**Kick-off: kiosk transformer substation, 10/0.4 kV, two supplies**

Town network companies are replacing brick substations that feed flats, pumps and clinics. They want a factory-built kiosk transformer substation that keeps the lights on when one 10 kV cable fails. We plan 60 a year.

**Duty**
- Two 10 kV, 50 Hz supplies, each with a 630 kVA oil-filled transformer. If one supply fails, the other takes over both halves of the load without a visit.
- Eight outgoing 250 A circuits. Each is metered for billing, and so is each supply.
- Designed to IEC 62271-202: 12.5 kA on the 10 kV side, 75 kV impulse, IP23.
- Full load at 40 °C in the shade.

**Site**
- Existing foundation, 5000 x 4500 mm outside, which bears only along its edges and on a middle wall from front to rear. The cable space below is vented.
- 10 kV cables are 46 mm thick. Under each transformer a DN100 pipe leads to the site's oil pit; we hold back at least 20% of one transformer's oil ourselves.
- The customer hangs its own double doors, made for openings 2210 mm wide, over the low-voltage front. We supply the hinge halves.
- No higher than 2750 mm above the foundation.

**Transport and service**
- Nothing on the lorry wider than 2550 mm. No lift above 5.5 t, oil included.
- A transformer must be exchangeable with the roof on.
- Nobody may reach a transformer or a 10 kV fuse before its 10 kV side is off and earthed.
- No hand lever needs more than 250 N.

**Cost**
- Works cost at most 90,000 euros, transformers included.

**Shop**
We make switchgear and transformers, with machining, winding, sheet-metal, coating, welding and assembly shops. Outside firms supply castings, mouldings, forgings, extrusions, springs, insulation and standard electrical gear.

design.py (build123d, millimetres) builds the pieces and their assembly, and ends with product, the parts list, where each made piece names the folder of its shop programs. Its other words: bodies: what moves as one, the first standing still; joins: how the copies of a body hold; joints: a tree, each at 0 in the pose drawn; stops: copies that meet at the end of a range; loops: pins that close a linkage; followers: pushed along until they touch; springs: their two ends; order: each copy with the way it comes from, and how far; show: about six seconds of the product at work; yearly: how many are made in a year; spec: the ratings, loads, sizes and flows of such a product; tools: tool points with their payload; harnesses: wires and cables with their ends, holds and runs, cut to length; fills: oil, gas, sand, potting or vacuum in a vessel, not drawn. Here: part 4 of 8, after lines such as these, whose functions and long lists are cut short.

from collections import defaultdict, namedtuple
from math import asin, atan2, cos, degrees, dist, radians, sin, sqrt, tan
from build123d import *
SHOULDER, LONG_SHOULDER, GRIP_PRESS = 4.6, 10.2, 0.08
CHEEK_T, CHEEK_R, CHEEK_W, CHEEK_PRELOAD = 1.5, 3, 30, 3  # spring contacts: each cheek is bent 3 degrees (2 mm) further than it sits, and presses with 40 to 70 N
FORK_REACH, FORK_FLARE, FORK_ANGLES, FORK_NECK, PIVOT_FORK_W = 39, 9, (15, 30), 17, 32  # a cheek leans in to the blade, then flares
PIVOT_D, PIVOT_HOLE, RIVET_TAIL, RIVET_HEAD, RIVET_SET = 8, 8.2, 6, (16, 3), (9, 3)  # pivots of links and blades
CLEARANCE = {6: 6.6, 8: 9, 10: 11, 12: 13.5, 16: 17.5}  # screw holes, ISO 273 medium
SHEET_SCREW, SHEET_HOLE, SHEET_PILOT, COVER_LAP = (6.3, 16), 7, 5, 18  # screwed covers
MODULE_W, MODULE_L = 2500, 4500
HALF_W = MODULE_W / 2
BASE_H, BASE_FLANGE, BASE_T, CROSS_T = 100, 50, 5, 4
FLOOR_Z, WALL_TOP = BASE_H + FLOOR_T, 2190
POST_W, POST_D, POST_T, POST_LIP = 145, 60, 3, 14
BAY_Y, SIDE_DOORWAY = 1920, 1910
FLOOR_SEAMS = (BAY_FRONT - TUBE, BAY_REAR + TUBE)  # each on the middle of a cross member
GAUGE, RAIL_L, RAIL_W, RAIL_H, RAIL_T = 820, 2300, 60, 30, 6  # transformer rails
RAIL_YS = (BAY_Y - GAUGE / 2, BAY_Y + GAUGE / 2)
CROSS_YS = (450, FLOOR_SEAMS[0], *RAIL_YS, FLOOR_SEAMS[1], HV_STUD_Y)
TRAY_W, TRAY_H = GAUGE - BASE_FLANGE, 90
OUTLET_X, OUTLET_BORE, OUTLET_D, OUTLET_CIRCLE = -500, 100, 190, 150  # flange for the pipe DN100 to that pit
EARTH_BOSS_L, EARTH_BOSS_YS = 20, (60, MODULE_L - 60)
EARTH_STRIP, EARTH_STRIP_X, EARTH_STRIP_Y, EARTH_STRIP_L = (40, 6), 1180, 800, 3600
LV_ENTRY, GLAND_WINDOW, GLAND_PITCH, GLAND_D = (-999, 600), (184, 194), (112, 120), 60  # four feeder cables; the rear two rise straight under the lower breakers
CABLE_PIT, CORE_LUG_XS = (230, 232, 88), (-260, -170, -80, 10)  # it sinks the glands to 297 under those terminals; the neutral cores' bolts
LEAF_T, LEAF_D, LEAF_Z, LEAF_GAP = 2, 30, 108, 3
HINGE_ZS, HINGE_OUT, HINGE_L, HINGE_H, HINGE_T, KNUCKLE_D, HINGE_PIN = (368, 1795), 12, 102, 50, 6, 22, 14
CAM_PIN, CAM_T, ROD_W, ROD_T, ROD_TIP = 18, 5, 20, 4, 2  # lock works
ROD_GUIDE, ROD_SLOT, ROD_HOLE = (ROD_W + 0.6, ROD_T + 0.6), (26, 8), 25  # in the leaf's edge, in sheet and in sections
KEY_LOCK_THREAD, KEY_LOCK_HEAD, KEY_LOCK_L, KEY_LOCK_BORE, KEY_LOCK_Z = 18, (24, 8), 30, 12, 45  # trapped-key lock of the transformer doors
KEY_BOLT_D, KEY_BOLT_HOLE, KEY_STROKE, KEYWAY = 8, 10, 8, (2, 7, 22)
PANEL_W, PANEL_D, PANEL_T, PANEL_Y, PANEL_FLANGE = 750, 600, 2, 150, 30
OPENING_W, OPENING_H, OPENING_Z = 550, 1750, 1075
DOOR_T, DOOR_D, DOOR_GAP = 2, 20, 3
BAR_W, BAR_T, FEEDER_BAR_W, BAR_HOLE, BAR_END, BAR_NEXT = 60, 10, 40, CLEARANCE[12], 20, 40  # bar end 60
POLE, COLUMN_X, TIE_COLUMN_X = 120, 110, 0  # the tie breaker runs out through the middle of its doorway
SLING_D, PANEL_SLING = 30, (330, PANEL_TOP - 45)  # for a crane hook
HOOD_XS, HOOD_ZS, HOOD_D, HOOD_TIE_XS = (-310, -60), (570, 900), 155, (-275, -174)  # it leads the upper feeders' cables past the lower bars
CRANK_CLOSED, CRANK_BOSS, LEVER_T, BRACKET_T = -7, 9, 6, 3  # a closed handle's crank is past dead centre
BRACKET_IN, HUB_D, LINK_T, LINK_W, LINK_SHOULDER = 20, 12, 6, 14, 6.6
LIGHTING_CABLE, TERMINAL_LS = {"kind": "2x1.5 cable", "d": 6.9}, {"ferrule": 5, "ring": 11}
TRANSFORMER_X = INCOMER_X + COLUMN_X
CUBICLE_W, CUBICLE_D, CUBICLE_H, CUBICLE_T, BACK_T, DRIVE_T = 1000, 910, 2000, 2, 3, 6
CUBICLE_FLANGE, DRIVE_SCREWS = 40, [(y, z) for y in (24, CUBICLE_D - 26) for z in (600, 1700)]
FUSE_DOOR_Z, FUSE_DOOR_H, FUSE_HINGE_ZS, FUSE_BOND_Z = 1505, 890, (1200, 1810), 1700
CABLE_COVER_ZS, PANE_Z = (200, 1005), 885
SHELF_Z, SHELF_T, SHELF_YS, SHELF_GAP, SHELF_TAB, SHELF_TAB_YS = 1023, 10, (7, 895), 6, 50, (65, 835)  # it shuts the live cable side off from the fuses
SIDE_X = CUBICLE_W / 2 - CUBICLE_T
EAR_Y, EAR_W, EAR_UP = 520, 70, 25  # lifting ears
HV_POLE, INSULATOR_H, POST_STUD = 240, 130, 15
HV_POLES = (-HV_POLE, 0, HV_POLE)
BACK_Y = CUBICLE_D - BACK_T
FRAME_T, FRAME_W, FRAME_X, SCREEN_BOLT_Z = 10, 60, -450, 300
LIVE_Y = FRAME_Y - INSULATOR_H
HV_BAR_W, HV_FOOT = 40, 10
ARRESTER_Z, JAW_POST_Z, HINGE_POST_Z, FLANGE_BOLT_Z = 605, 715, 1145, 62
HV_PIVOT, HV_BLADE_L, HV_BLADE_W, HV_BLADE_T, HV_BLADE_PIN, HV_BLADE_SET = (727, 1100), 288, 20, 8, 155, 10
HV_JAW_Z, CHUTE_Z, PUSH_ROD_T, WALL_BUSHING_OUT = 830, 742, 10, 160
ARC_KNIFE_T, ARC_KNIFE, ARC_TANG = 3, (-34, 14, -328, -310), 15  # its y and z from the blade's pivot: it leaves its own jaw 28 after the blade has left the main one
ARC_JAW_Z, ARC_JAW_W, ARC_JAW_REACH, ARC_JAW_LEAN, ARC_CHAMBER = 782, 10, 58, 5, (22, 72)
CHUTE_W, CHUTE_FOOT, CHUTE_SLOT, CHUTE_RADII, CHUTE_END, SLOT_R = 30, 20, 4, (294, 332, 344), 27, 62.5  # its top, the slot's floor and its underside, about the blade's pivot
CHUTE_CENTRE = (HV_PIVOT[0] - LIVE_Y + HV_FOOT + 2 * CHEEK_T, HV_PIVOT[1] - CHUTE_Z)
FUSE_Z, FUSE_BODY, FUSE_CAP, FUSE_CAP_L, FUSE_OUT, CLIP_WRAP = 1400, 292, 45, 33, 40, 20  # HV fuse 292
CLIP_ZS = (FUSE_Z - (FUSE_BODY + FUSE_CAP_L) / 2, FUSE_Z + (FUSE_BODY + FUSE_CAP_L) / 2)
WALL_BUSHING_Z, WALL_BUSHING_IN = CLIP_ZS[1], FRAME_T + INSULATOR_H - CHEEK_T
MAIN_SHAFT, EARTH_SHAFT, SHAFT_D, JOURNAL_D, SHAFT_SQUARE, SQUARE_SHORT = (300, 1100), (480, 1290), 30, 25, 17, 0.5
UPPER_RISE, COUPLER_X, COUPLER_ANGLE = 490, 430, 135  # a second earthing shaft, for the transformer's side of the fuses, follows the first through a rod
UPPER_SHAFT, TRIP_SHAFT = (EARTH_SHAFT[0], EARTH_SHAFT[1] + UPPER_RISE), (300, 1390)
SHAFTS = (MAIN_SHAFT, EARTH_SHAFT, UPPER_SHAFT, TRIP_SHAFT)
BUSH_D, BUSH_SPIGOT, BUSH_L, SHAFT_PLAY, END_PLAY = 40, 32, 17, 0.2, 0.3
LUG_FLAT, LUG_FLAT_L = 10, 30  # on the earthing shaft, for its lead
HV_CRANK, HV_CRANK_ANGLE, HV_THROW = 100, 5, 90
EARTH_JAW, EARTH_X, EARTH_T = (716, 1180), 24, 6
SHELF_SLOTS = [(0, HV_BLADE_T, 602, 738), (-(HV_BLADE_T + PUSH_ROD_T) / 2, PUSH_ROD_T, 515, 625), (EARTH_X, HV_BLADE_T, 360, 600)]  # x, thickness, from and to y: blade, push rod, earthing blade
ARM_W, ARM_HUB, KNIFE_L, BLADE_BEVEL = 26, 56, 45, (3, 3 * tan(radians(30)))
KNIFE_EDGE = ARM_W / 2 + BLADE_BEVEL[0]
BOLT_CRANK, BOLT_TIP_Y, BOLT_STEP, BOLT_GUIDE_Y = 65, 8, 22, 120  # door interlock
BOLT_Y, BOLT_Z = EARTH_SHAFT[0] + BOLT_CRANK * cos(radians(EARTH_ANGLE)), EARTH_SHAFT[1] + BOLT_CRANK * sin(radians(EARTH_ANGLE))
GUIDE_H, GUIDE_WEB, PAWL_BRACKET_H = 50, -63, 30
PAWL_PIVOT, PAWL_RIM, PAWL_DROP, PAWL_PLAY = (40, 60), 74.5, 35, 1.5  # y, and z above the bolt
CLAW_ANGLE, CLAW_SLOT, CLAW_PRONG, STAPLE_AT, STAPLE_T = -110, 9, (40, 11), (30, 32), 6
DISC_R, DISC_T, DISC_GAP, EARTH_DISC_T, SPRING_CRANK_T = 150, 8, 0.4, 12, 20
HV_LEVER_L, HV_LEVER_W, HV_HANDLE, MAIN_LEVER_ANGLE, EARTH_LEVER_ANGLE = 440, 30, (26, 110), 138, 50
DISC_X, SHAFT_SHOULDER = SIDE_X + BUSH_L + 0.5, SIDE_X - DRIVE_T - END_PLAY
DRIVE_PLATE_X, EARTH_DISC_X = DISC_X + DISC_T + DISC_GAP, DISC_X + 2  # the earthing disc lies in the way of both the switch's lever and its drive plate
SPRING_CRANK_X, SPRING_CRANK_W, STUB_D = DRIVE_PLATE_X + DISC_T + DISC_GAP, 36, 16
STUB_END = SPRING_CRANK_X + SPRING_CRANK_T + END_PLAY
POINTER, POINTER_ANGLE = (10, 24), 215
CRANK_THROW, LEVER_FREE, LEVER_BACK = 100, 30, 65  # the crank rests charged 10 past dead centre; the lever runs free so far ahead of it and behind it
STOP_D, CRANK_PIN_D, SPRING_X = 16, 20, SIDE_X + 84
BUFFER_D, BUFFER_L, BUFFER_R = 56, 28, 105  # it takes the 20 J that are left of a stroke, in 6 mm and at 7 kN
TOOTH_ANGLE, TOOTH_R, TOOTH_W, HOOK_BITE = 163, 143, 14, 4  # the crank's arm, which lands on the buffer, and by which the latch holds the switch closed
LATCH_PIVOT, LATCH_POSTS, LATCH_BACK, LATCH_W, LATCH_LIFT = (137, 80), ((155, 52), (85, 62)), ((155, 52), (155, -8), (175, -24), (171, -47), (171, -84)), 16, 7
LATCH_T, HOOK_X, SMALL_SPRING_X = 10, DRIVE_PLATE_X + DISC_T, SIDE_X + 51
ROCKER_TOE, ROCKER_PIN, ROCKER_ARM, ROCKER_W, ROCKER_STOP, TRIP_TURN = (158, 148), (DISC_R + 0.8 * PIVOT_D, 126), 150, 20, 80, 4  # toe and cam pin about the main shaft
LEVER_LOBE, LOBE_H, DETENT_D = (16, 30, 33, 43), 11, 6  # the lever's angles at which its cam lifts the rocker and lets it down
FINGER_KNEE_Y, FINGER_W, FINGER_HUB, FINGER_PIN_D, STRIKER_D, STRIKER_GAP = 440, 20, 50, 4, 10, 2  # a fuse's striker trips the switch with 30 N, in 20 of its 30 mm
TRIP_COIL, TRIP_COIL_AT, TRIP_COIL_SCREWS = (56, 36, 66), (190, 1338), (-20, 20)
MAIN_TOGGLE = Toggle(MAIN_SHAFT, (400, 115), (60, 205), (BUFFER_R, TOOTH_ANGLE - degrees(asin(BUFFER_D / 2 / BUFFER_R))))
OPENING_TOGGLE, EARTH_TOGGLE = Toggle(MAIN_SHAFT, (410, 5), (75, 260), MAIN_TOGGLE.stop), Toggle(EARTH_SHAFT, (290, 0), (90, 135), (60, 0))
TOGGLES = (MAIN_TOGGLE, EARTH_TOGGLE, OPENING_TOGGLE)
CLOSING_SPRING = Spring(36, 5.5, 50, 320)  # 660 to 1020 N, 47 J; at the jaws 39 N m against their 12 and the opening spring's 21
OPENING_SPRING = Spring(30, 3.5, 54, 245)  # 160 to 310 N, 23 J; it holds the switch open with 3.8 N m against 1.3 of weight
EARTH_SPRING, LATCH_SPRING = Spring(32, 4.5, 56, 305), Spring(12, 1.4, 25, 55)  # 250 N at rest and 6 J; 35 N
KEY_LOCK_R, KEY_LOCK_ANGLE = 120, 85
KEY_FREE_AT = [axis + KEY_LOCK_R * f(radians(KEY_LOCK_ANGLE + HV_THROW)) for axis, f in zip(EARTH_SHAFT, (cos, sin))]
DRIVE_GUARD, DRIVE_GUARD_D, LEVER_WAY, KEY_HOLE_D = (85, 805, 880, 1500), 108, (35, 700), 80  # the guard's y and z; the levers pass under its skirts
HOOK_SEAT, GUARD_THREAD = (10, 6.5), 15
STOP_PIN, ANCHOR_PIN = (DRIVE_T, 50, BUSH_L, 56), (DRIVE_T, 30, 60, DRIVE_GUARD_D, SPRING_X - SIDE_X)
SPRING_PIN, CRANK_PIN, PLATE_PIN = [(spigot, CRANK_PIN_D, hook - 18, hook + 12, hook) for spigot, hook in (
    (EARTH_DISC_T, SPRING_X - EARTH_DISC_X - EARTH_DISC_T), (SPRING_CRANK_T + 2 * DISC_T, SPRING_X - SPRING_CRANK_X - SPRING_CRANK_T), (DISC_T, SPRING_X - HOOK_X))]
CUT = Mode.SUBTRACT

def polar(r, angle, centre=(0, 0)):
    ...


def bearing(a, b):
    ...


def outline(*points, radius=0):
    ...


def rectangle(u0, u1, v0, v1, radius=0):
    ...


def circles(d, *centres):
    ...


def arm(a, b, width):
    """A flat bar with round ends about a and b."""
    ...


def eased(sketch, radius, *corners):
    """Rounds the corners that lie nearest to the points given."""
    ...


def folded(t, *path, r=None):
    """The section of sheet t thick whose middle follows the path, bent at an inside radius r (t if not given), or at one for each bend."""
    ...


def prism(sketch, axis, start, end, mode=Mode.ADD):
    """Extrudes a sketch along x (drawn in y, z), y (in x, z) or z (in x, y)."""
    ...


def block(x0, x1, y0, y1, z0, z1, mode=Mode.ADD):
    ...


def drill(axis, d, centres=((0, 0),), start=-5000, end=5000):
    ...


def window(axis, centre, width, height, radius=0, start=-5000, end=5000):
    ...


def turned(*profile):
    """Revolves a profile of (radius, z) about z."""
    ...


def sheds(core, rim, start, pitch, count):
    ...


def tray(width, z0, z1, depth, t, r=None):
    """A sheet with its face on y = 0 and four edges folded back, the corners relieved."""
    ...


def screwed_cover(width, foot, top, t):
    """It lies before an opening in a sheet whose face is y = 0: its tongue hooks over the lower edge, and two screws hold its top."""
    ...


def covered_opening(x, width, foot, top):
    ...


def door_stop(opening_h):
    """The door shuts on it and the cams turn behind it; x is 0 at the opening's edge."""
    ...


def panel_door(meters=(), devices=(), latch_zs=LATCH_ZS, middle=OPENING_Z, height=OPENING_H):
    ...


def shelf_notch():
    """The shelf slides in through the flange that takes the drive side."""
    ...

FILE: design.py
def make_cubicle_front():
    """The door opens on the fuses only; the cable side lies behind a screwed cover."""
    mid = PANEL_T / 2
    left, right = mid - CUBICLE_W / 2, SIDE_X - DRIVE_T - mid
    with BuildPart() as part:
        prism(folded(PANEL_T, (left, PANEL_FLANGE), (left, mid), (right, mid), (right, CUBICLE_FLANGE)), "z", 0, CUBICLE_H)
        window("y", (0, FUSE_DOOR_Z - FLOOR_Z), OPENING_W, FUSE_DOOR_H, 2)
        covered_opening(0, OPENING_W, *[edge - FLOOR_Z for edge in CABLE_COVER_ZS])
        drill("x", SHEET_PILOT, [(y, z - FLOOR_Z) for y, z in DRIVE_SCREWS], start=0)
        shelf_notch()
    return part.part


def make_cubicle_door_stop():
    return door_stop(FUSE_DOOR_H)


def make_cable_cover():
    """Its window shows the blades."""
    with BuildPart() as part:
        screwed_cover(OPENING_W, *CABLE_COVER_ZS, PANEL_T)
        window("y", (0, PANE_Z), 300, 160, 15)
    return part.part


def shelf_outline():
    """It lies between the cubicle's sides, with its tabs in their slots and its corners clear of the flanges."""
    left, right = CUBICLE_T + SHELF_GAP - SIDE_X, SIDE_X - DRIVE_T - SHELF_GAP
    tabs, out = [(y - SHELF_TAB / 2, y + SHELF_TAB / 2) for y in SHELF_TAB_YS], SHELF_GAP - END_PLAY
    flank = (tabs[0][1] + SHELF_TAB / 2, tabs[1][0] - SHELF_TAB / 2)
    with BuildSketch() as sketch:
        add(rectangle(left, right, *SHELF_YS))
        add(rectangle(left - out, right + out, *flank))
        for tab in tabs:
            add(rectangle(-SIDE_X - SHELF_GAP, SIDE_X + SHELF_GAP, *tab))
    return eased(sketch.sketch, SHELF_GAP - 0.5, *[(x, y) for x in (left, right) for ends in (*tabs, flank) for y in ends])


def shelf_slots():
    return [arm((pole + x, near), (pole + x, far), thick + 2) for pole in HV_POLES for x, thick, near, far in SHELF_SLOTS]


def make_cubicle_shelf():
    with BuildPart() as part:
        prism(shelf_outline() - shelf_slots(), "z", 0, SHELF_T)
    return part.part


def toggle_points(toggle):
    """A lever's stop pin, spring anchor and crank pin."""
    return [polar(*spot, toggle.shaft) for spot in (toggle.stop, toggle.anchor, toggle.pin)]


def on_tooth(u, v, centre=(0, 0)):
    return polar(v, TOOTH_ANGLE + 90, polar(u, TOOTH_ANGLE, centre))


def rocker_posts():
    """Its spring's post on the rocker, that on the drive side, and its stop."""
    end = polar(ROCKER_ARM, 180, TRIP_SHAFT)
    return end, polar(dist(*LATCH_POSTS), 270, end), polar((ROCKER_W + PIVOT_D) / 2, 90 - TRIP_TURN, polar(ROCKER_STOP, 180 - TRIP_TURN, TRIP_SHAFT))


def cubicle_side(t, holes=()):
    with BuildPart() as part:
        block(-t / 2, t / 2, 3 * PANEL_T, CUBICLE_D, 0, CUBICLE_H)
        prism(arm((EAR_Y, CUBICLE_H - EAR_UP), (EAR_Y, CUBICLE_H + EAR_UP), EAR_W), "x", -t / 2, t / 2)
        drill("x", SLING_D, [(EAR_Y, CUBICLE_H + EAR_UP)])
        drill("x", BUSH_SPIGOT + 0.2, [(y, z - FLOOR_Z) for y, z in SHAFTS])
        for y in SHELF_TAB_YS:
            window("x", (y, SHELF_Z + SHELF_T / 2 + 0.2 - FLOOR_Z), SHELF_TAB + 0.4, SHELF_T + 0.4)
        for d, (y, z) in holes:
            drill("x", d, [(y, z - FLOOR_Z)])
    return part.part


def make_cubicle_side():
    return cubicle_side(CUBICLE_T)


def make_drive_side():
    """The key lock's bolt finds its hole only when the earthing switch is closed."""
    pins = [(STOP_D + 0.2, point) for toggle in TOGGLES for point in toggle_points(toggle)[:2]] + [(6, point) for point in rocker_posts()[1:]]
    pins += [(5.5, polar(dz, 90, TRIP_COIL_AT)) for dz in TRIP_COIL_SCREWS]
    return cubicle_side(DRIVE_T, [*pins, (KEY_BOLT_HOLE, KEY_FREE_AT), *[(SHEET_HOLE, point) for point in DRIVE_SCREWS]])


def frame_posts():
    return [(x, z - FLOOR_Z) for x in HV_POLES for z in (ARRESTER_Z, JAW_POST_Z, HINGE_POST_Z)]


def frame_bolts():
    """For the cable's screen and the earthing shafts' leads."""
    return [(FRAME_X, z - FLOOR_Z) for z in (SCREEN_BOLT_Z, HINGE_POST_Z, HINGE_POST_Z + UPPER_RISE)]


def make_switch_frame():
    """It lines the insulators up, and is the cubicle's earth bar: the arresters screw into it on bare seats, and its foot is welded to the base."""
    half = FRAME_W / 2
    with BuildPart() as part:
        block(FRAME_X - half, FRAME_X + half, 0, FRAME_T, 0, frame_bolts()[-1][1] + half)
        for _, z in frame_posts()[:3]:
            block(FRAME_X - half, HV_POLE + FRAME_W, 0, FRAME_T, z - half, z + half)
        drill("y", 12, frame_posts())
        drill("y", 10, frame_bolts())
    return part.part


def make_cubicle_back():
    """y is 0 on its inner face."""
    mid = BACK_T / 2
    left, right = CUBICLE_T + mid - SIDE_X, SIDE_X - DRIVE_T - mid
    with BuildPart() as part:
        prism(folded(BACK_T, (left, -CUBICLE_FLANGE), (left, mid), (right, mid), (right, -CUBICLE_FLANGE)), "z", 0, CUBICLE_H)
        drill("x", 6, [(y - BACK_Y, z - FLOOR_Z) for y, z in DRIVE_SCREWS], start=0)
        shelf_notch()
        drill("y", CLEARANCE[12], frame_posts() + frame_bolts())
        drill("y", 90, [(x, WALL_BUSHING_Z - FLOOR_Z) for x in HV_POLES])
        drill("y", CLEARANCE[8], [(x, WALL_BUSHING_Z - FLOOR_Z + s * FLANGE_BOLT_Z) for x in HV_POLES for s in (-1, 1)])
    return part.part


def make_cubicle_top():
    """Slots at the back vent an arc away from the operator."""
    with BuildPart() as part:
        block(-CUBICLE_W / 2, CUBICLE_W / 2, 0, CUBICLE_D, 0, CUBICLE_T)
        with Locations((0, CUBICLE_D - 150, 0)), GridLocations(220, 30, 4, 5):
            Box(180, 10, 4 * CUBICLE_T, mode=CUT)
        for side in (-1, 1):
            window("z", (side * SIDE_X, EAR_Y), 2 * DRIVE_T + 1, EAR_W + 1)
    return part.part


def make_cubicle_door():
    with BuildPart() as part:
        panel_door(latch_zs=[FUSE_DOOR_Z], middle=FUSE_DOOR_Z, height=FUSE_DOOR_H)
    return part.part


def pane_outline():
    return rectangle(-170, 170, -100, 100, 10)


def make_cubicle_window():
    with BuildPart() as part:
        prism(pane_outline(), "y", 0, 5)
    return part.part


def make_shaft_bush():
    """Its spigot is brazed into the side sheet."""
    with BuildPart() as part:
        turned((JOURNAL_D / 2, -DRIVE_T), (BUSH_SPIGOT / 2, -DRIVE_T), (BUSH_SPIGOT / 2, 0), (BUSH_D / 2, 0), (BUSH_D / 2, BUSH_L), (JOURNAL_D / 2, BUSH_L))
    return part.part


def shaft_square():
    half = SHAFT_SQUARE / 2 - 0.05
    return rectangle(-half, half, -half, half)


def cubicle_shaft(square_x=None, stub_end=None, earthed=False):
    """z is 0 at the cubicle's middle; the shoulders run between the bushes, and the square takes the drive. A flat takes the lug of an earth lead."""
    with BuildPart() as part:
        prism(circles(SHAFT_D), "z", -SHAFT_SHOULDER, SHAFT_SHOULDER)
        prism(circles(JOURNAL_D - SHAFT_PLAY), "z", -DISC_X, square_x or DISC_X)
        chamfer(part.edges().sort_by(Axis.Z)[0], 1)
        if square_x:
            prism(shaft_square(), "z", square_x, square_x + DISC_T - SQUARE_SHORT)
            if stub_end:
                prism(circles(STUB_D - 0.1), "z", square_x, stub_end)
            drill("z", 10, start=(stub_end - DISC_T if stub_end else square_x) - 20)
        if earthed:
            window("y", (0, FRAME_X), SHAFT_D, LUG_FLAT_L, start=LUG_FLAT)
            drill("y", 10, [(0, FRAME_X)])
    return part.part


def make_switch_shaft():
    return cubicle_shaft(DRIVE_PLATE_X, STUB_END)


def make_earth_shaft():
    return cubicle_shaft(EARTH_DISC_X, earthed=True)


def make_upper_earth_shaft():
    return cubicle_shaft(earthed=True)


def make_earth_coupler():
    ends = [(0, 0), (0, UPPER_RISE)]
    with BuildPart() as part:
        prism(arm(*ends, ROD_W), "x", 0, LINK_T)
        drill("x", PIVOT_D, ends)
    return part.part


def make_trip_shaft():
    shaft = cubicle_shaft(SPRING_CRANK_X)
    with BuildPart() as part:
        add(shaft)
        drill("y", FINGER_PIN_D, [(0, x) for x in HV_POLES])
    return part.part


def finger_outline():
    """From the trip shaft, under the earthing shaft, to below a fuse's lower cap."""
    (y, z), level = TRIP_SHAFT, FUSE_Z - FUSE_BODY / 2 - FUSE_CAP_L - STRIKER_GAP - FINGER_W / 2
    knee, tip = (FINGER_KNEE_Y - y, level - z), (LIVE_Y - HV_FOOT - FUSE_OUT + FINGER_W - y, level - z)
    roots = [polar(FINGER_HUB / 2, bearing((0, 0), knee) + s * 24) for s in (-1, 1)]
    return eased(circles(FINGER_HUB) + arm((0, 0), knee, FINGER_W) + arm(knee, tip, FINGER_W), 10, *roots, polar(FINGER_W / 2, 64, knee))


def make_trip_finger():
    with BuildPart() as part:
        prism(finger_outline(), "x", -PUSH_ROD_T / 2, PUSH_ROD_T / 2)
        drill("x", SHAFT_D + 0.15)
        drill("y", FINGER_PIN_D)
    return part.part


def shaft_arm(length, t):
    prism(eased(arm((0, 0), (length, 0), ARM_W) + circles(ARM_HUB), 10, *[(ARM_HUB / 2, s * ARM_W / 2) for s in (-1, 1)]), "x", -t / 2, t / 2)
    drill("x", SHAFT_D + 0.15)


def make_switch_crank():
    with BuildPart() as part:
        shaft_arm(HV_CRANK, HV_BLADE_T)
        drill("x", 6, [(HV_CRANK, 0)])
    return part.part


def earth_blade_blank():
    """Its tip is widened to a knife."""
    length = dist(EARTH_SHAFT, EARTH_JAW)
    with BuildPart() as part:
        shaft_arm(length, EARTH_T)
        prism(outline((length - KNIFE_L - KNIFE_EDGE, 0), (length + ARM_W / 2, 0), (length + ARM_W / 2, KNIFE_EDGE), (length - KNIFE_L, KNIFE_EDGE)), "x", -EARTH_T / 2, EARTH_T / 2)
    return part.part

def make_earth_blade():
    """Its leading edge is bevelled; the thread takes the door interlock's pin."""
    blank, (wide, deep) = earth_blade_blank(), BLADE_BEVEL
    with BuildPart() as part:
        add(blank)
        for face in (-EARTH_T / 2, EARTH_T / 2):
            prism(outline((face, KNIFE_EDGE - wide), (face, KNIFE_EDGE), (face * (1 - 2 * deep / EARTH_T), KNIFE_EDGE)), "y", ARM_HUB, CUBICLE_D, CUT)
        drill("x", 6, [(BOLT_CRANK, 0)])
    return part.part


def make_interlock_bolt():
    """Lies under the heel of the door's pawl until the earthing switch draws it back; the origin is in its eye."""
    step = BOLT_GUIDE_Y + 60 - BOLT_Y
    with BuildPart() as part:
        prism(folded(ROD_T, (0, 12), (0, step + BOLT_STEP), (-BOLT_STEP, step), (-BOLT_STEP, BOLT_TIP_Y - BOLT_Y)), "z", -ROD_W / 2, ROD_W / 2)
        drill("x", PIVOT_D)
    return part.part


def interlock_bracket(height, *path):
    """It stands behind the front, beside the door stop; x is 0 on the bolt."""
    foot = PANEL_T + BRACKET_T / 2
    prism(folded(BRACKET_T, (GUIDE_WEB - 30, foot), (GUIDE_WEB, foot), *path), "z", -height / 2, height / 2)


def make_interlock_guide():
    with BuildPart() as part:
        interlock_bracket(GUIDE_H, (GUIDE_WEB, BOLT_GUIDE_Y), (15, BOLT_GUIDE_Y))
        window("y", (0, 0), *reversed(ROD_GUIDE))
    return part.part


def make_pawl_bracket():
    cheek, y = -(SHOULDER + BRACKET_T) / 2, PAWL_PIVOT[0]
    with BuildPart() as part:
        interlock_bracket(PAWL_BRACKET_H, (GUIDE_WEB, y + 22), (cheek, y + 22), (cheek, y - 12))
        drill("x", 6, [(y, 0)])
    return part.part


def make_door_pawl():
    """A fork that the closing door turns over its staple. The bolt, run home under its heel, locks it there, whatever the latch does;
    unless the door is right shut it lies on the guide, its rim before the drawn bolt. The origin is in its eye."""
    (y, z), (reach, prong), half = PAWL_PIVOT, CLAW_PRONG, CLAW_SLOT / 2
    sole, ledge, fallen, slot = ROD_W / 2 + PAWL_PLAY - z, GUIDE_H / 2 - z, Rot(0, 0, PAWL_DROP), Rot(0, 0, CLAW_ANGLE)
    with BuildSketch() as blank:
        add(circles(2 * PAWL_RIM) & outline((0, 0), (sole / tan(radians(CLAW_ANGLE)), sole), (PAWL_RIM, sole), (PAWL_RIM, half + prong), (0, half + prong)))
        add(fallen * rectangle(PAWL_RIM / 2, BOLT_GUIDE_Y + 8 - y, ledge, ledge + prong))
        add(circles(2 * (half + prong)))
        add(slot * rectangle(0, reach, -half - prong, 0))
        add(slot * arm((reach / 2 + half, 0), (PAWL_RIM, 0), CLAW_SLOT), mode=CUT)
    with BuildPart() as part:
        prism(blank.sketch, "x", -ROD_T / 2, ROD_T / 2)
        drill("x", PIVOT_D)
    return part.part


def make_door_staple():
    """Welded inside the fuse door; x is 0 on the pawl."""
    y, half = STAPLE_AT[0], STAPLE_T / 2
    with BuildPart() as part:
        prism(outline((7, DOOR_T), (45, DOOR_T), (19, y + half), (-10, y + half), (-10, y - half), (7, y - half)), "z", -half, half)
    return part.part


def arc_slot(radius, start, sweep, pin_d):
    with BuildSketch() as sketch:
        with BuildLine(mode=Mode.PRIVATE):
            track = CenterArc((0, 0), radius, start, sweep)
        SlotArc(track, pin_d + 0.2)
    return sketch.sketch


def blocking_disc(t, notch_angle):
    """The other shaft's disc turns only while it lies in the notch."""
    prism(circles(2 * DISC_R), "x", 0, t)
    drill("x", 2 * DISC_R + 2, [polar(dist(MAIN_SHAFT, EARTH_SHAFT), notch_angle)])


def shaft_lever(t, angle, notch_angle):
    end = polar(HV_LEVER_L, angle)
    blocking_disc(t, notch_angle)
    prism(arm((0, 0), end, HV_LEVER_W), "x", 0, t)
    drill("x", 10, [end])


def make_switch_lever():
    """It turns freely on the shaft's greased journal, and a pip against the rocker's pin keeps it up. Pulled down, it trips the switch with its cam,
    then charges the closing spring. Pushed up, it takes the crank pin back over dead centre, and the pin runs away along its slot."""
    (radius, angle), (crank, crank_angle), throw = ROCKER_PIN, MAIN_TOGGLE.pin, LEVER_FREE + CRANK_THROW
    pip, reach = DISC_R - 0.5, radius - DISC_R + DETENT_D / 2
    lobe = [polar(DISC_R + high, angle - turn) for turn, high in zip(LEVER_LOBE, (-0.5, LOBE_H, LOBE_H, -0.5))]
    with BuildPart() as part:
        shaft_lever(DISC_T, MAIN_LEVER_ANGLE, bearing(MAIN_SHAFT, EARTH_SHAFT) - throw)
        prism(outline(*reversed(lobe)), "x", 0, DISC_T)
        prism(circles(DETENT_D, polar(pip, angle - degrees(sqrt((reach ** 2 - (radius - pip) ** 2) / (radius * pip))))), "x", 0, DISC_T)
        prism(arc_slot(crank, crank_angle - LEVER_FREE, LEVER_FREE + LEVER_BACK, STOP_D), "x", 0, DISC_T, CUT)
        prism(arc_slot(BUFFER_R, MAIN_TOGGLE.stop[1] - throw - 5, throw + 5, STOP_D + 0.4), "x", 0, DISC_T, CUT)
        drill("x", JOURNAL_D)
    return part.part


def make_spring_crank():
    """It turns freely on the shaft's greased end. Its arm draws the switch closed by the latch, and lands on the buffer."""
    pin, half = polar(*MAIN_TOGGLE.pin), SPRING_CRANK_W / 2
    with BuildPart() as part:
        prism(arm((0, 0), pin, SPRING_CRANK_W), "x", 0, SPRING_CRANK_T)
        prism(outline((0, 0), on_tooth(TOOTH_R, 0), on_tooth(TOOTH_R, TOOTH_W - HOOK_BITE), on_tooth(TOOTH_R - half, TOOTH_W + HOOK_BITE), pin), "x", 0, SPRING_CRANK_T)
        drill("x", STUB_D)
        drill("x", STOP_D, [pin])
    return part.part


def make_drive_latch():
    """On the drive plate. Its hook takes the crank's arm, the rocker lifts it by the finger, and its heel rests on the spring's post. The origin is on the shaft."""
    post, back = LATCH_POSTS[1], [LATCH_PIVOT, *LATCH_BACK]
    reach = dist(LATCH_PIVOT, post)
    heel = polar(reach, bearing(LATCH_PIVOT, post) + degrees(asin((LATCH_T + PIVOT_D) / 2 / reach)), LATCH_PIVOT)
    with BuildSketch() as blank:
        add(circles(ROCKER_W + PIVOT_D, LATCH_PIVOT))
        for leg in zip(back, back[1:]):
            add(arm(*leg, LATCH_W))
        add(arm(LATCH_PIVOT, heel, LATCH_T))
        add(outline((TOOTH_R - HOOK_BITE, -END_PLAY), (TOOTH_R - HOOK_BITE, -HOOK_BITE), (back[2][0] - HOOK_BITE, -22), back[3], (back[2][0], -END_PLAY)))
    with BuildPart() as part:
        prism(blank.sketch, "x", 0, LATCH_T)
        drill("x", PIVOT_D, [LATCH_PIVOT])
        drill("x", 6, LATCH_POSTS[:1])
    return part.part


def make_trip_rocker():
    """Turned by a fuse's striker, the trip coil or the lever's cam, its toe lifts the latch."""
    centre, end = (MAIN_SHAFT[0] - TRIP_SHAFT[0], MAIN_SHAFT[1] - TRIP_SHAFT[1]), (-ROCKER_ARM, 0)
    pin, toe = polar(*ROCKER_PIN, centre), polar(*ROCKER_TOE, centre)
    with BuildPart() as part:
        prism(circles(2 * ROCKER_W + 4) + arm((0, 0), end, ROCKER_W) + arm((0, 0), pin, ROCKER_W) + arm(pin, toe, LATCH_W), "x", 0, DISC_T)
        window("x", (0, 0), SHAFT_SQUARE, SHAFT_SQUARE)
        drill("x", 6, [pin, end])
    return part.part


def make_trip_coil():
    """x is 0 on its back."""
    depth, width, height = TRIP_COIL
    with BuildPart() as part:
        prism(rectangle(0, depth, -width / 2, width / 2, 3), "z", -height / 2, height / 2)
        prism(circles(6, (SPRING_CRANK_X + DISC_T / 2 - SIDE_X, 0)), "z", 0, TRIP_SHAFT[1] - ROCKER_W / 2 - TRIP_COIL_AT[1] - 0.5)
        drill("x", 5, [(0, z) for z in TRIP_COIL_SCREWS], 0, 10)
    return part.part


def make_drive_plate():
    """Unlatched, it flies open and leaves the crank behind; charged, the crank's pin bears on the slot's end and helps to hold it open.
    The pointer shows the blades' true position: forward is closed."""
    high, wide = POINTER
    with BuildPart() as part:
        blocking_disc(DISC_T, bearing(MAIN_SHAFT, EARTH_SHAFT) - HV_THROW)
        prism(Rot(0, 0, POINTER_ANGLE) * outline((DISC_R - high, -wide), (DISC_R + high, 0), (DISC_R - high, wide), radius=2), "x", 0, DISC_T)
        prism(arm((0, 0), on_tooth(*LATCH_PIVOT), HV_LEVER_W), "x", 0, DISC_T)
        prism(arc_slot(MAIN_TOGGLE.pin[0], MAIN_TOGGLE.pin[1] - HV_THROW, CRANK_THROW, STOP_D), "x", 0, DISC_T, CUT)
        drill("x", STOP_D + 0.2, [polar(*OPENING_TOGGLE.pin)])
        drill("x", 6, [on_tooth(*LATCH_PIVOT), on_tooth(*LATCH_POSTS[1])])
        prism(arc_slot(BUFFER_R, MAIN_TOGGLE.stop[1] - HV_THROW, HV_THROW, BUFFER_D), "x", 0, DISC_T, CUT)
        window("x", (0, 0), SHAFT_SQUARE, SHAFT_SQUARE)
    return part.part


def make_earth_lever():
    with BuildPart() as part:
        shaft_lever(EARTH_DISC_T, EARTH_LEVER_ANGLE, bearing(EARTH_SHAFT, MAIN_SHAFT))
        prism(arc_slot(EARTH_TOGGLE.stop[0], EARTH_TOGGLE.stop[1] - HV_THROW, HV_THROW, STOP_D), "x", 0, EARTH_DISC_T, CUT)
        window("x", (0, 0), SHAFT_SQUARE, SHAFT_SQUARE)
        drill("x", STOP_D + 0.2, [polar(*EARTH_TOGGLE.pin)])
        drill("x", KEY_LOCK_THREAD, [polar(KEY_LOCK_R, KEY_LOCK_ANGLE)])
    return part.part


def make_lever_handle():
    """It stands out from its lever, away from the cubicle."""
    d, length = HV_HANDLE
    with BuildPart() as part:
        turned((0, -DISC_T), (5, -DISC_T), (5, 0), (d / 2, 0), (d / 2, length), (0, length))
        fillet(part.edges().sort_by(Axis.Z)[-1], 6)
    return part.part


def make_drive_guard():
    """Over discs and springs, with a slot for the pointer and a hole for the key. Its face is y = 0, and x runs as the cubicle's y; the corners are welded."""
    (front, back, foot, top), (gap, reach) = DRIVE_GUARD, LEVER_WAY
    middle, depth = (front + back) / 2, DRIVE_GUARD_D + CUBICLE_T
    with BuildPart() as part:
        tray(back - front, foot, top, depth - 0.5, CUBICLE_T)
        block(front - back, reach - middle, depth - gap, depth, foot, top, CUT)
        drill("y", CLEARANCE[8], [(y - middle, z) for _, (y, z), _ in map(toggle_points, TOGGLES)])
        drill("y", KEY_HOLE_D, [(KEY_FREE_AT[0] - middle, KEY_FREE_AT[1])])
        prism(Pos(MAIN_SHAFT[0] - middle, MAIN_SHAFT[1]) * arc_slot(DISC_R + POINTER[0] / 2, POINTER_ANGLE, HV_THROW, POINTER[0]), "y", 0, CUBICLE_T, CUT)
    return part.part


def toggle_pin(spigot, collar_d, collar_l, length, groove=None):
    """Its spigot is plug-welded in the sheet; z is 0 under the collar, and a spring's hook lies in the groove."""
    with BuildPart() as part:
        prism(circles(STOP_D), "z", -spigot, length)
        chamfer(part.edges().sort_by(Axis.Z)[-1], 1)
        prism(circles(collar_d), "z", 0, collar_l)
        if groove:
            prism(circles(2 * STOP_D) - circles(HOOK_SEAT[0]), "z", groove - HOOK_SEAT[1] / 2, groove + HOOK_SEAT[1] / 2, CUT)
    return part.part


def make_stop_pin():
    return toggle_pin(*STOP_PIN)


def make_spring_anchor():
    """Its end carries the guard."""
    pin = toggle_pin(*ANCHOR_PIN)
    with BuildPart() as part:
        add(pin)
        drill("z", 8, start=DRIVE_GUARD_D - GUARD_THREAD)
    return part.part


def make_spring_pin():
    return toggle_pin(*SPRING_PIN)


def make_crank_pin():
    return toggle_pin(*CRANK_PIN)


def make_plate_pin():
    return toggle_pin(*PLATE_PIN)


def tension_spring(spring, ends, seat=HOOK_SEAT[0]):
    """The coils' tube, and at each end a hook that reaches round a pin."""
    d, wire = spring[:2]
    length, eye, coil = dist(*ends) + seat + wire, (d - wire) / 2, circles(d) - circles(d - 2 * wire)
    with BuildPart() as part:
        prism(coil, "z", 2 * eye - wire, length - 2 * eye + wire)
        for z in (eye, length - eye):
            prism(Pos(0, z) * coil & rectangle(-d, d, 0, length), "y", -wire / 2, wire / 2)
    return part.part


def make_toggle_spring():
    return tension_spring(EARTH_SPRING, toggle_points(EARTH_TOGGLE)[1:])


def make_closing_spring():
    return tension_spring(CLOSING_SPRING, toggle_points(MAIN_TOGGLE)[1:])


def make_opening_spring():
    return tension_spring(OPENING_SPRING, toggle_points(OPENING_TOGGLE)[1:])


def make_latch_spring():
    return tension_spring(LATCH_SPRING, LATCH_POSTS, PIVOT_D)


def make_ribbed_post(core, rim, count):
    """An insulator or arrester, with an M12 stud in its foot and an M12 insert in its head."""
    with BuildPart() as part:
        turned((0, -POST_STUD), (6, -POST_STUD), (6, 0), (core, 0), *sheds(core, rim, 15, 100 / count, count), (core, INSULATOR_H), (0, INSULATOR_H))
        drill("z", 12, start=INSULATOR_H - 25)
    return part.part


def make_wall_bushing():
    """z is 0 on the wall's inner face, where its flange sits; the inner end carries a fuse clip."""
    with BuildPart() as part:
        turned((0, -WALL_BUSHING_OUT), (30, -WALL_BUSHING_OUT), *sheds(30, 42, 15 - WALL_BUSHING_OUT, 25, 5), *sheds(30, 42, 25, 25, 4), (30, WALL_BUSHING_IN), (0, WALL_BUSHING_IN))
        prism(rectangle(-55, 55, -78, 78, 20), "z", 0, 14)
        drill("z", 8, [(0, s * FLANGE_BOLT_Z) for s in (-1, 1)])
        drill("z", 12, start=-WALL_BUSHING_OUT, end=25 - WALL_BUSHING_OUT)
        drill("z", 8, start=WALL_BUSHING_IN - 14)
    return part.part


def make_cable_terminal():
    """Backs the switch's jaw and joins it to the arrester, whose bolt takes the supply cable's lug; z is 0 at the jaw's insulator."""
    arrester = ARRESTER_Z - JAW_POST_Z
    with BuildPart() as part:
        block(-HV_BAR_W / 2, HV_BAR_W / 2, -HV_FOOT, 0, arrester - BAR_END, HV_JAW_Z - JAW_POST_Z + CHEEK_W / 2)
        drill("y", BAR_HOLE, [(0, 0), (0, arrester)])
        drill("y", 6, [(0, CHUTE_Z - JAW_POST_Z)])
    return part.part


def spring_fork(x, z, cheek, radii=None, width=CHEEK_W):
    """Two cheeks folded up from a strip that lies on y = 0; cheek is the middle line of the right one."""
    radii = radii or [CHEEK_R] * (len(cheek) - 1)
    prism(Pos(x, 0) * folded(CHEEK_T, *[(-u, y) for u, y in reversed(cheek)], *cheek, r=radii[::-1] + radii), "z", z - width / 2, z + width / 2)


def knife_fork(x, z, blade, reach=FORK_REACH, lean=FORK_ANGLES[0], width=CHEEK_W, neck=FORK_NECK):
    """Each cheek touches the blade along a line; the mouth catches a blade that is 4 mm off."""
    flare, mid = FORK_ANGLES[1], CHEEK_T / 2
    waist = polar(-(CHEEK_R + mid) / cos(radians(lean + flare) / 2), (flare - lean) / 2, (blade / 2 + CHEEK_T + CHEEK_R, -reach))
    spring_fork(x, z, [(waist[0] - (waist[1] + mid) * tan(radians(lean)), -mid), waist, polar(FORK_FLARE, flare - 90, waist)], width=width)
    block(x - neck / 2, x + neck / 2, -CHEEK_T, 0, 0, z)


def make_hv_jaw():
    fork, half = HV_JAW_Z - JAW_POST_Z, CHEEK_W / 2
    with BuildPart() as part:
        prism(rectangle(-half, half, -half, fork - half - CHEEK_R, 3), "y", -CHEEK_T, 0)
        knife_fork(0, fork, HV_BLADE_T)
        drill("y", BAR_HOLE)
        drill("y", CLEARANCE[6], [(0, CHUTE_Z - JAW_POST_Z)])
    return part.part


def make_arcing_jaw():
    """It lies on the main jaw's foot and reaches into the chute's chamber: it makes first and breaks last."""
    fork, half = ARC_JAW_Z - JAW_POST_Z, CHEEK_W / 2
    with BuildPart() as part:
        prism(rectangle(-half, half, -half, fork - ARC_JAW_W / 2 - CHEEK_R, 3), "y", -CHEEK_T, 0)
        knife_fork(0, fork, ARC_KNIFE_T, ARC_JAW_REACH, ARC_JAW_LEAN, ARC_JAW_W, 2 * ARC_KNIFE_T)
        drill("y", BAR_HOLE)
        drill("y", CLEARANCE[6], [(0, CHUTE_Z - JAW_POST_Z)])
    return part.part


def make_arcing_knife():
    """Its tang is brazed into the blade's slit; the origin is on the blade's pivot."""
    half = HV_BLADE_W / 2 - 2
    with BuildPart() as part:
        prism(rectangle(*ARC_KNIFE, 3) + rectangle(-HV_BLADE_SET - half, half - HV_BLADE_SET, ARC_KNIFE[2], ARC_TANG - HV_BLADE_L), "x", -ARC_KNIFE_T / 2, ARC_KNIFE_T / 2)
    return part.part


def chute_outline():
    """Its heel bears on the jaw's fork, so that one screw holds it."""
    (top, _, under), z, heel = CHUTE_RADII, CHUTE_CENTRE[1], HV_JAW_Z - CHUTE_Z - CHEEK_W / 2 - 0.1
    with BuildSketch() as sketch:
        add(circles(2 * under, CHUTE_CENTRE) - circles(2 * top, CHUTE_CENTRE))
        add(outline(CHUTE_CENTRE, polar(2 * under, 270 - CHUTE_END, CHUTE_CENTRE), (0, -under), (0, z)), mode=Mode.INTERSECT)
        add(rectangle(-CHUTE_FOOT, 0, -12, z - top - 12))
        add(rectangle(-12, 0, 0, heel))
    return eased(sketch.sketch, 6.5, (-CHUTE_FOOT, z - under), (-12, z - top))


def make_arc_chute():
    """The arcing knife leaves its jaw in the closed chamber, and draws the arc down a narrow slot whose walls give off gas; the origin is under its screw."""
    with BuildPart() as part:
        prism(chute_outline(), "x", -CHUTE_W / 2, CHUTE_W / 2)
        drill("x", 2 * CHUTE_RADII[1], [CHUTE_CENTRE], -CHUTE_SLOT / 2, CHUTE_SLOT / 2)
        drill("y", ARC_CHAMBER[0], [(0, ARC_JAW_Z - CHUTE_Z)], -ARC_CHAMBER[1])
        drill("y", CLEARANCE[6])
    return part.part


def make_clip_bar():
    """Backs the upper fuse clip and its earthing jaw; z is 0 on the wall bushing."""
    with BuildPart() as part:
        block(-HV_BAR_W / 2, BAR_W - HV_BAR_W / 2, 0, HV_FOOT, -BAR_END, EARTH_JAW[1] + UPPER_RISE - WALL_BUSHING_Z + CHEEK_W / 2)
        drill("y", CLEARANCE[8])
    return part.part


def make_earth_jaw():
    half, fork = CHEEK_W / 2, EARTH_JAW[1] + UPPER_RISE - WALL_BUSHING_Z
    with BuildPart() as part:
        block(-HV_BAR_W / 2, EARTH_X + FORK_NECK / 2, -CHEEK_T, 0, -BAR_END, fork - half - CHEEK_R)
        knife_fork(EARTH_X, fork, EARTH_T)
        drill("y", CLEARANCE[8])
    return part.part


def make_hinge_bar():
    """Backs the hinge and carries the lower fuse clip; z is 0 at its insulator."""
    clip = CLIP_ZS[0] - HINGE_POST_Z
    with BuildPart() as part:
        block(-HV_BAR_W / 2, BAR_W - HV_BAR_W / 2, -HV_FOOT, 0, HV_PIVOT[1] - HINGE_POST_Z - CHEEK_W / 2, clip + CHEEK_W / 2)
        drill("y", BAR_HOLE)
        drill("y", 8, [(0, clip)])
    return part.part


def make_hv_hinge():
    """One strip with the cheeks of the blade's pivot and the earthing jaw."""
    (y, z), mid, half = (HV_PIVOT[0] - LIVE_Y + HV_FOOT, HV_PIVOT[1] - HINGE_POST_Z), CHEEK_T / 2, CHEEK_W / 2
    cheek, earth = HV_BLADE_T / 2 + mid, EARTH_JAW[1] - HINGE_POST_Z
    with BuildPart() as part:
        block(-half, EARTH_X + FORK_NECK / 2, -CHEEK_T, 0, z + half + CHEEK_R, earth - half - CHEEK_R)
        block(-FORK_NECK / 2, FORK_NECK / 2, -CHEEK_T, 0, z, 0)
        spring_fork(0, z, [(PIVOT_FORK_W / 2, -mid), (cheek, y + HV_BLADE_W / 2 + 1), (cheek, y - HV_BLADE_W / 2)])
        knife_fork(EARTH_X, earth, EARTH_T)
        drill("y", BAR_HOLE)
        drill("x", RIVET_TAIL, [(y, z)])
        drill("x", PIVOT_D, [(y, z)], start=0)
    return part.part


def make_hv_pivot_rivet(tail=RIVET_TAIL, end=RIVET_SET):
    """Its shoulder takes the riveting, so that the blade and one cheek stay free; z is 0 under the head."""
    (head_d, head_h), (end_d, end_h), grip = RIVET_HEAD, end, HV_BLADE_T + 2 * CHEEK_T
    with BuildPart() as part:
        prism(circles(head_d), "z", 0, head_h)
        prism(circles(PIVOT_D - 0.1), "z", CHEEK_T - grip, 0)
        prism(circles(tail), "z", -grip, 0)
        prism(circles(end_d), "z", -grip - end_h, -grip)
    return part.part


def make_hv_blade(slit=True):
    """Its tip is set forward, to where the jaw's cheeks meet it, and is slit for the arcing knife."""
    with BuildPart() as part:
        for end in ((0, 0), (-HV_BLADE_SET, HV_BLADE_W / 2 - HV_BLADE_L)):
            prism(arm((0, -HV_BLADE_PIN), end, HV_BLADE_W), "x", -HV_BLADE_T / 2, HV_BLADE_T / 2)
        drill("x", PIVOT_HOLE)
        if slit:
            window("y", (0, -HV_BLADE_L), ARC_KNIFE_T + 0.1, 2 * ARC_TANG)
        drill("x", 6, [(0, -HV_BLADE_PIN)])
    return part.part


def push_rod_ends():
    return polar(HV_CRANK, HV_CRANK_ANGLE, MAIN_SHAFT), (HV_PIVOT[0], HV_PIVOT[1] - HV_BLADE_PIN)


def make_push_rod():
    ends = [(0, 0), (dist(*push_rod_ends()), 0)]
    with BuildPart() as part:
        prism(arm(*ends, ARM_W), "x", 0, PUSH_ROD_T)
        drill("x", PIVOT_D, ends)
    return part.part


def make_fuse_clip():
    """HV clips 292: each cheek has a seat of the cap's radius, and flares for it to snap in."""
    seat = FUSE_CAP / 2 + CHEEK_T / 2
    apex = (seat / cos(radians(CLIP_WRAP)), -FUSE_OUT)
    knee, lip = [polar(seat * tan(radians(CLIP_WRAP)) + 3.5, s * (90 + CLIP_WRAP), apex) for s in (1, -1)]
    with BuildPart() as part:
        spring_fork(0, 0, [(knee[0], -CHEEK_T / 2), knee, apex, lip, polar(12, FORK_ANGLES[1] - 90, lip)], [CHEEK_R, CHEEK_R, FUSE_CAP / 2, CHEEK_R])
        drill("y", CLEARANCE[8], start=-CHEEK_T)
    return part.part


def make_hv_fuse():
    """Its striker springs out of the lower cap as it blows."""
    with BuildPart() as part:
        Cylinder(FUSE_CAP / 2, FUSE_BODY + 2 * FUSE_CAP_L)
        Cylinder(28, FUSE_BODY)
        prism(circles(STRIKER_D + 2) - circles(STRIKER_D), "z", -FUSE_BODY, 3 - FUSE_BODY / 2 - FUSE_CAP_L, CUT)
    return part.part


# ---- Layout: where each copy sits, what holds it, and its step of assembly
UP, DOWN, FRONT, BACK, LEFT, RIGHT = (0, 0, 1), (0, 0, -1), (0, -1, 0), (0, 1, 0), (-1, 0, 0), (1, 0, 0)
TURNS = {UP: (0, 0, 0), DOWN: (180, 0, 0), FRONT: (90, 0, 0), BACK: (-90, 0, 0), LEFT: (0, -90, 0), RIGHT: (0, 90, 0)}
HALF_TURN = Rot(0, 0, 180)
HOIST = 2400
THROUGH_DOOR, THROUGH_SIDE = [(0, -HOOD_D - 15, 0), (-COLUMN_X, 0, 0), (0, -PANEL_D, 0)], (CUBICLE_W, 0, 0)
OVER_SHAFTS = [(-40, 0, 0), (0, -100, 100), THROUGH_SIDE]
BETWEEN_BARS, BEHIND_BARS = [(POLE / 2, 0, 0), (0, 0, HOIST)], [(0, 80, 0), (0, 0, HOIST)]
DoorFrame = namedtuple("DoorFrame", "sill reveals keeper head_keeper")
PLACES, BODIES = defaultdict(list), defaultdict(list, frame=[])
JOINS, JOINTS, STOPS, LOOPS, FOLLOWERS, SPRINGS, FLOWS, HARNESSES = [], [], [], [], [], [], [], []


def at(x, y, z, out=UP):
    """A place whose z axis points along out."""
    return Pos(x, y, z) * Rot(*TURNS[out])


def join(kind, firsts, seconds):
    JOINS.extend([a, b, kind] for a, b in zip(firsts, seconds))


def latest(piece, count=1):
    return [f"{piece}-{len(PLACES[piece]) - count + k + 1}" for k in range(count)]


def copies(name, piece):
    return [place * piece for place in PLACES[name]]


class Unit:
    """A sub-assembly: its frame in the product, the body it moves with, and its steps."""

    def __init__(self, name, frame=Location(), body="frame", steps=None):
        self.name, self.frame, self.body, self.steps = name, frame, body, [] if steps is None else steps
        self.placed = defaultdict(list)

    def __getitem__(self, piece):
        return self.placed[piece][0]

    def aside(self, name, frame=Location(), moves=False):
        name = f"{self.name} {name}".strip()
        return Unit(name, self.frame * frame, name if moves else self.body)

    def within(self, name, frame=Location(), moves=False):
        unit = self.aside(name, frame, moves)
        unit.steps, unit.placed = self.steps, self.placed
        return unit

    def onto(self, unit):
        """Goes on with a unit that is already fitted here."""
        fitted = Unit(unit.name, unit.frame, unit.body, self.steps)
        fitted.placed = unit.placed
        return fitted

    def point(self, *point):
        return [round(v, 3) for v in (self.frame * Pos(*point)).position]

    def way(self, way):
        return [round(v, 5) for v in (self.frame * Pos(*way)).position - self.frame.position]

    def end(self, copy, by, point, out, row=RIGHT, **more):
        return {"on": copy, "by": by, "at": self.point(*point), "out": self.way(out), "row": self.way(row), **more}

    def fork(self, point, along):
        return {"at": self.point(*point), "along": self.way(along)}

    def tie(self, copy, point, along):
        return {"tie": copy, **self.fork(point, along)}

    def tape(self, copy, point, along):
        return {"by": "tape", "on": copy, **self.fork(point, along)}

    def step(self, names, way=UP, travel=100, path=None, **more):
        route = {"path": [self.way(move) for move in path]} if path else {"from": self.way(way), "travel": travel}
        self.steps.append({"put": list(names), **route, **more})

    def place(self, piece, *places):
        names = [f"{piece}-{len(PLACES[piece]) + k + 1}" for k in range(len(places))]
        PLACES[piece] += [self.frame * place for place in places]
        self.placed[piece] += names
        if self.body != "frame":
            BODIES[self.body] += names
        return names

    def put(self, piece, *places, way=UP, travel=100, path=None, **joins):
        names = self.place(piece, *places)
        self.step(names, way, travel, path)
        JOINS.extend([name, other, kind] for kind, others in joins.items() for other in others for name in names)
        return names

    def also(self, piece, *places):
        """The other part of a bought unit, in the step before."""
        names = self.place(piece, *places)
        self.steps[-1]["put"] += names
        return names

    def screw(self, piece, out, *points, travel=60, **more):
        return self.put(piece, *[at(*point, out) for point in points], way=out, travel=travel, **more)

    def fit(self, unit, way=UP, travel=HOIST, path=None, **more):
        self.steps.append({"group": unit.name, "steps": unit.steps})
        self.step(["@" + unit.name], way, travel, path, **more)

    def joint(self, moves, point, axis, span=None, on=None, **more):
        JOINTS.append({"name": moves.name, "type": "hinge", "on": (on or self).body, "moves": moves.body,
                       "at": self.point(*point), "axis": self.way(axis), **({"range": span} if span else {}), **more})

    def loop(self, first, second, point, axis, **more):
        LOOPS.append({"between": [first.body, second.body], "at": self.point(*point), "axis": self.way(axis), **more})


def stop(unit, value, first, second):
    STOPS.append({"joint": unit.name, "at": value, "between": [first, second]})


def in_turn(moves):
    """Each of these joints is free only once those before it have made their moves."""
    names = list(moves)
    for joint in JOINTS:
        if joint["name"] in names[1:]:
            joint["after"] = {name: moves[name] for name in names[:names.index(joint["name"])]}


def leaving(station, sense):
    """Where a run's free length begins (sense 1) or ends (-1) at an end or hold, and its heading there."""
    if "along" in station:
        return Vector(station["at"]), Vector(station["along"])
    out = Vector(station["out"]).normalized()
    return Vector(station["at"]) + out * TERMINAL_LS.get(station["by"].split()[0], 0), out * sense


def measured(via, stations):
    """A stretch that has no length gets that of an easy curve, and a little slack."""
    marks, run = [k for k, item in enumerate(via) if isinstance(item, str)], via[:1]
    for first, last in zip(marks, marks[1:]):
        if isinstance(via[first + 1], (str, list)):
            (start, out), (end, into) = leaving(stations[via[first]], 1), leaving(stations[via[last]], -1)
            run.append(round(Edge.make_spline([start, *map(Vector, via[first + 1:last]), end], [out, into]).length) + 2)
        run += via[first + 1:last + 1]
    return run


def covered(cover, *via):
    return {"via": list(via), "cover": cover}


def harness(name, after, ends, runs, wires, cables=(), **holds):
    stations = {**ends, **holds}
    runs = [{**run, "via": measured(run["via"], stations)} if isinstance(run, dict) else measured(run, stations) for run in runs]
    HARNESSES.append({"name": name, "after": after, "ends": ends, "holds": holds, "runs": runs, "wires": wires, "cables": list(cables)})


def side_doorway(outer):
    return Pos(outer * HALF_W, BAY_Y, 0) * Rot(0, 0, 90 * outer)


def wedge_place(side):
    return Pos(TRANSFORMER_X + side * GAUGE / 2, RAIL_YS[side > 0], FLOOR_Z + RAIL_T) * Rot(0, 0, 90 - 90 * side)


REAR_DOORWAY = Pos(0, MODULE_L, 0) * HALF_TURN
ENDS = (Location(), REAR_DOORWAY)
POST_XS = (POST_W / 2 - HALF_W, HALF_W - POST_W / 2)


def lay_base(shell, outer):
    sides = shell.put("Base side", Pos(-HALF_W, MODULE_L / 2, 0))
    ends = shell.put("Base end", Rot(0, 0, 90), Pos(0, MODULE_L, 0) * Rot(0, 0, -90), travel=150, weld=sides)
    members = shell.put("Cross member", *[Pos(0, y, 0) for y in CROSS_YS], way=RIGHT, weld=sides)
    sides += shell.put("Base side", Pos(HALF_W, MODULE_L / 2, 0) * HALF_TURN, way=RIGHT, weld=ends + members)
    pan = shell.put("Oil tray", at(0, BAY_Y, BASE_H - TRAY_H, FRONT), travel=150, weld=members[2:4])
    shell.put("Tray outlet", Pos(OUTLET_X, BAY_Y, 0), way=DOWN, weld=pan)
    floors = shell.put("LV floor", Pos(0, 0, BASE_H), weld=sides + ends[:1])
    shell.put("Cable pit", at(*LV_ENTRY, BASE_H - CABLE_PIT[2], FRONT), way=DOWN, travel=150, weld=floors)
    floors += shell.put("Bay floor", Pos(0, BAY_Y, BASE_H), weld=sides + members[2:4])
    floors += shell.put("HV floor", Pos(0, FLOOR_SEAMS[1], BASE_H), weld=sides + ends[1:])
    rails = shell.put("Transformer rail", *[Pos(0, y, FLOOR_Z) for y in RAIL_YS], weld=floors[1:2])
    shell.put("Rail stop", wedge_place(-outer), weld=[rails[outer < 0]])
    shell.put("Earth strip", Pos(-outer * EARTH_STRIP_X, EARTH_STRIP_Y, FLOOR_Z), weld=floors)
    shell.screw("Earth boss", (outer, 0, 0), *[(outer * HALF_W, y, BASE_H / 2) for y in EARTH_BOSS_YS], weld=[sides[outer > 0]])
    shell.screw("Bolt M10x16", (outer, 0, 0), *[(outer * (HALF_W + EARTH_BOSS_L), y, BASE_H / 2) for y in EARTH_BOSS_YS])
    return floors, rails


def lay_wall_hinges(doorway, width, left, right):
    for piece, x, wall in (("Left hinge pin", -width / 2, left), ("Right hinge pin", width / 2, right)):
        doorway.put(piece, *[Pos(x, -HINGE_OUT, z) for z in HINGE_ZS], way=FRONT, weld=[wall])


def lay_sill(doorway, sill, jambs, head, head_keeper=None):
    return DoorFrame(sill, [*jambs, head], *doorway.put("Door keeper", Pos(0, LEAF_D, FLOOR_Z), way=FRONT, weld=[sill]), head_keeper)
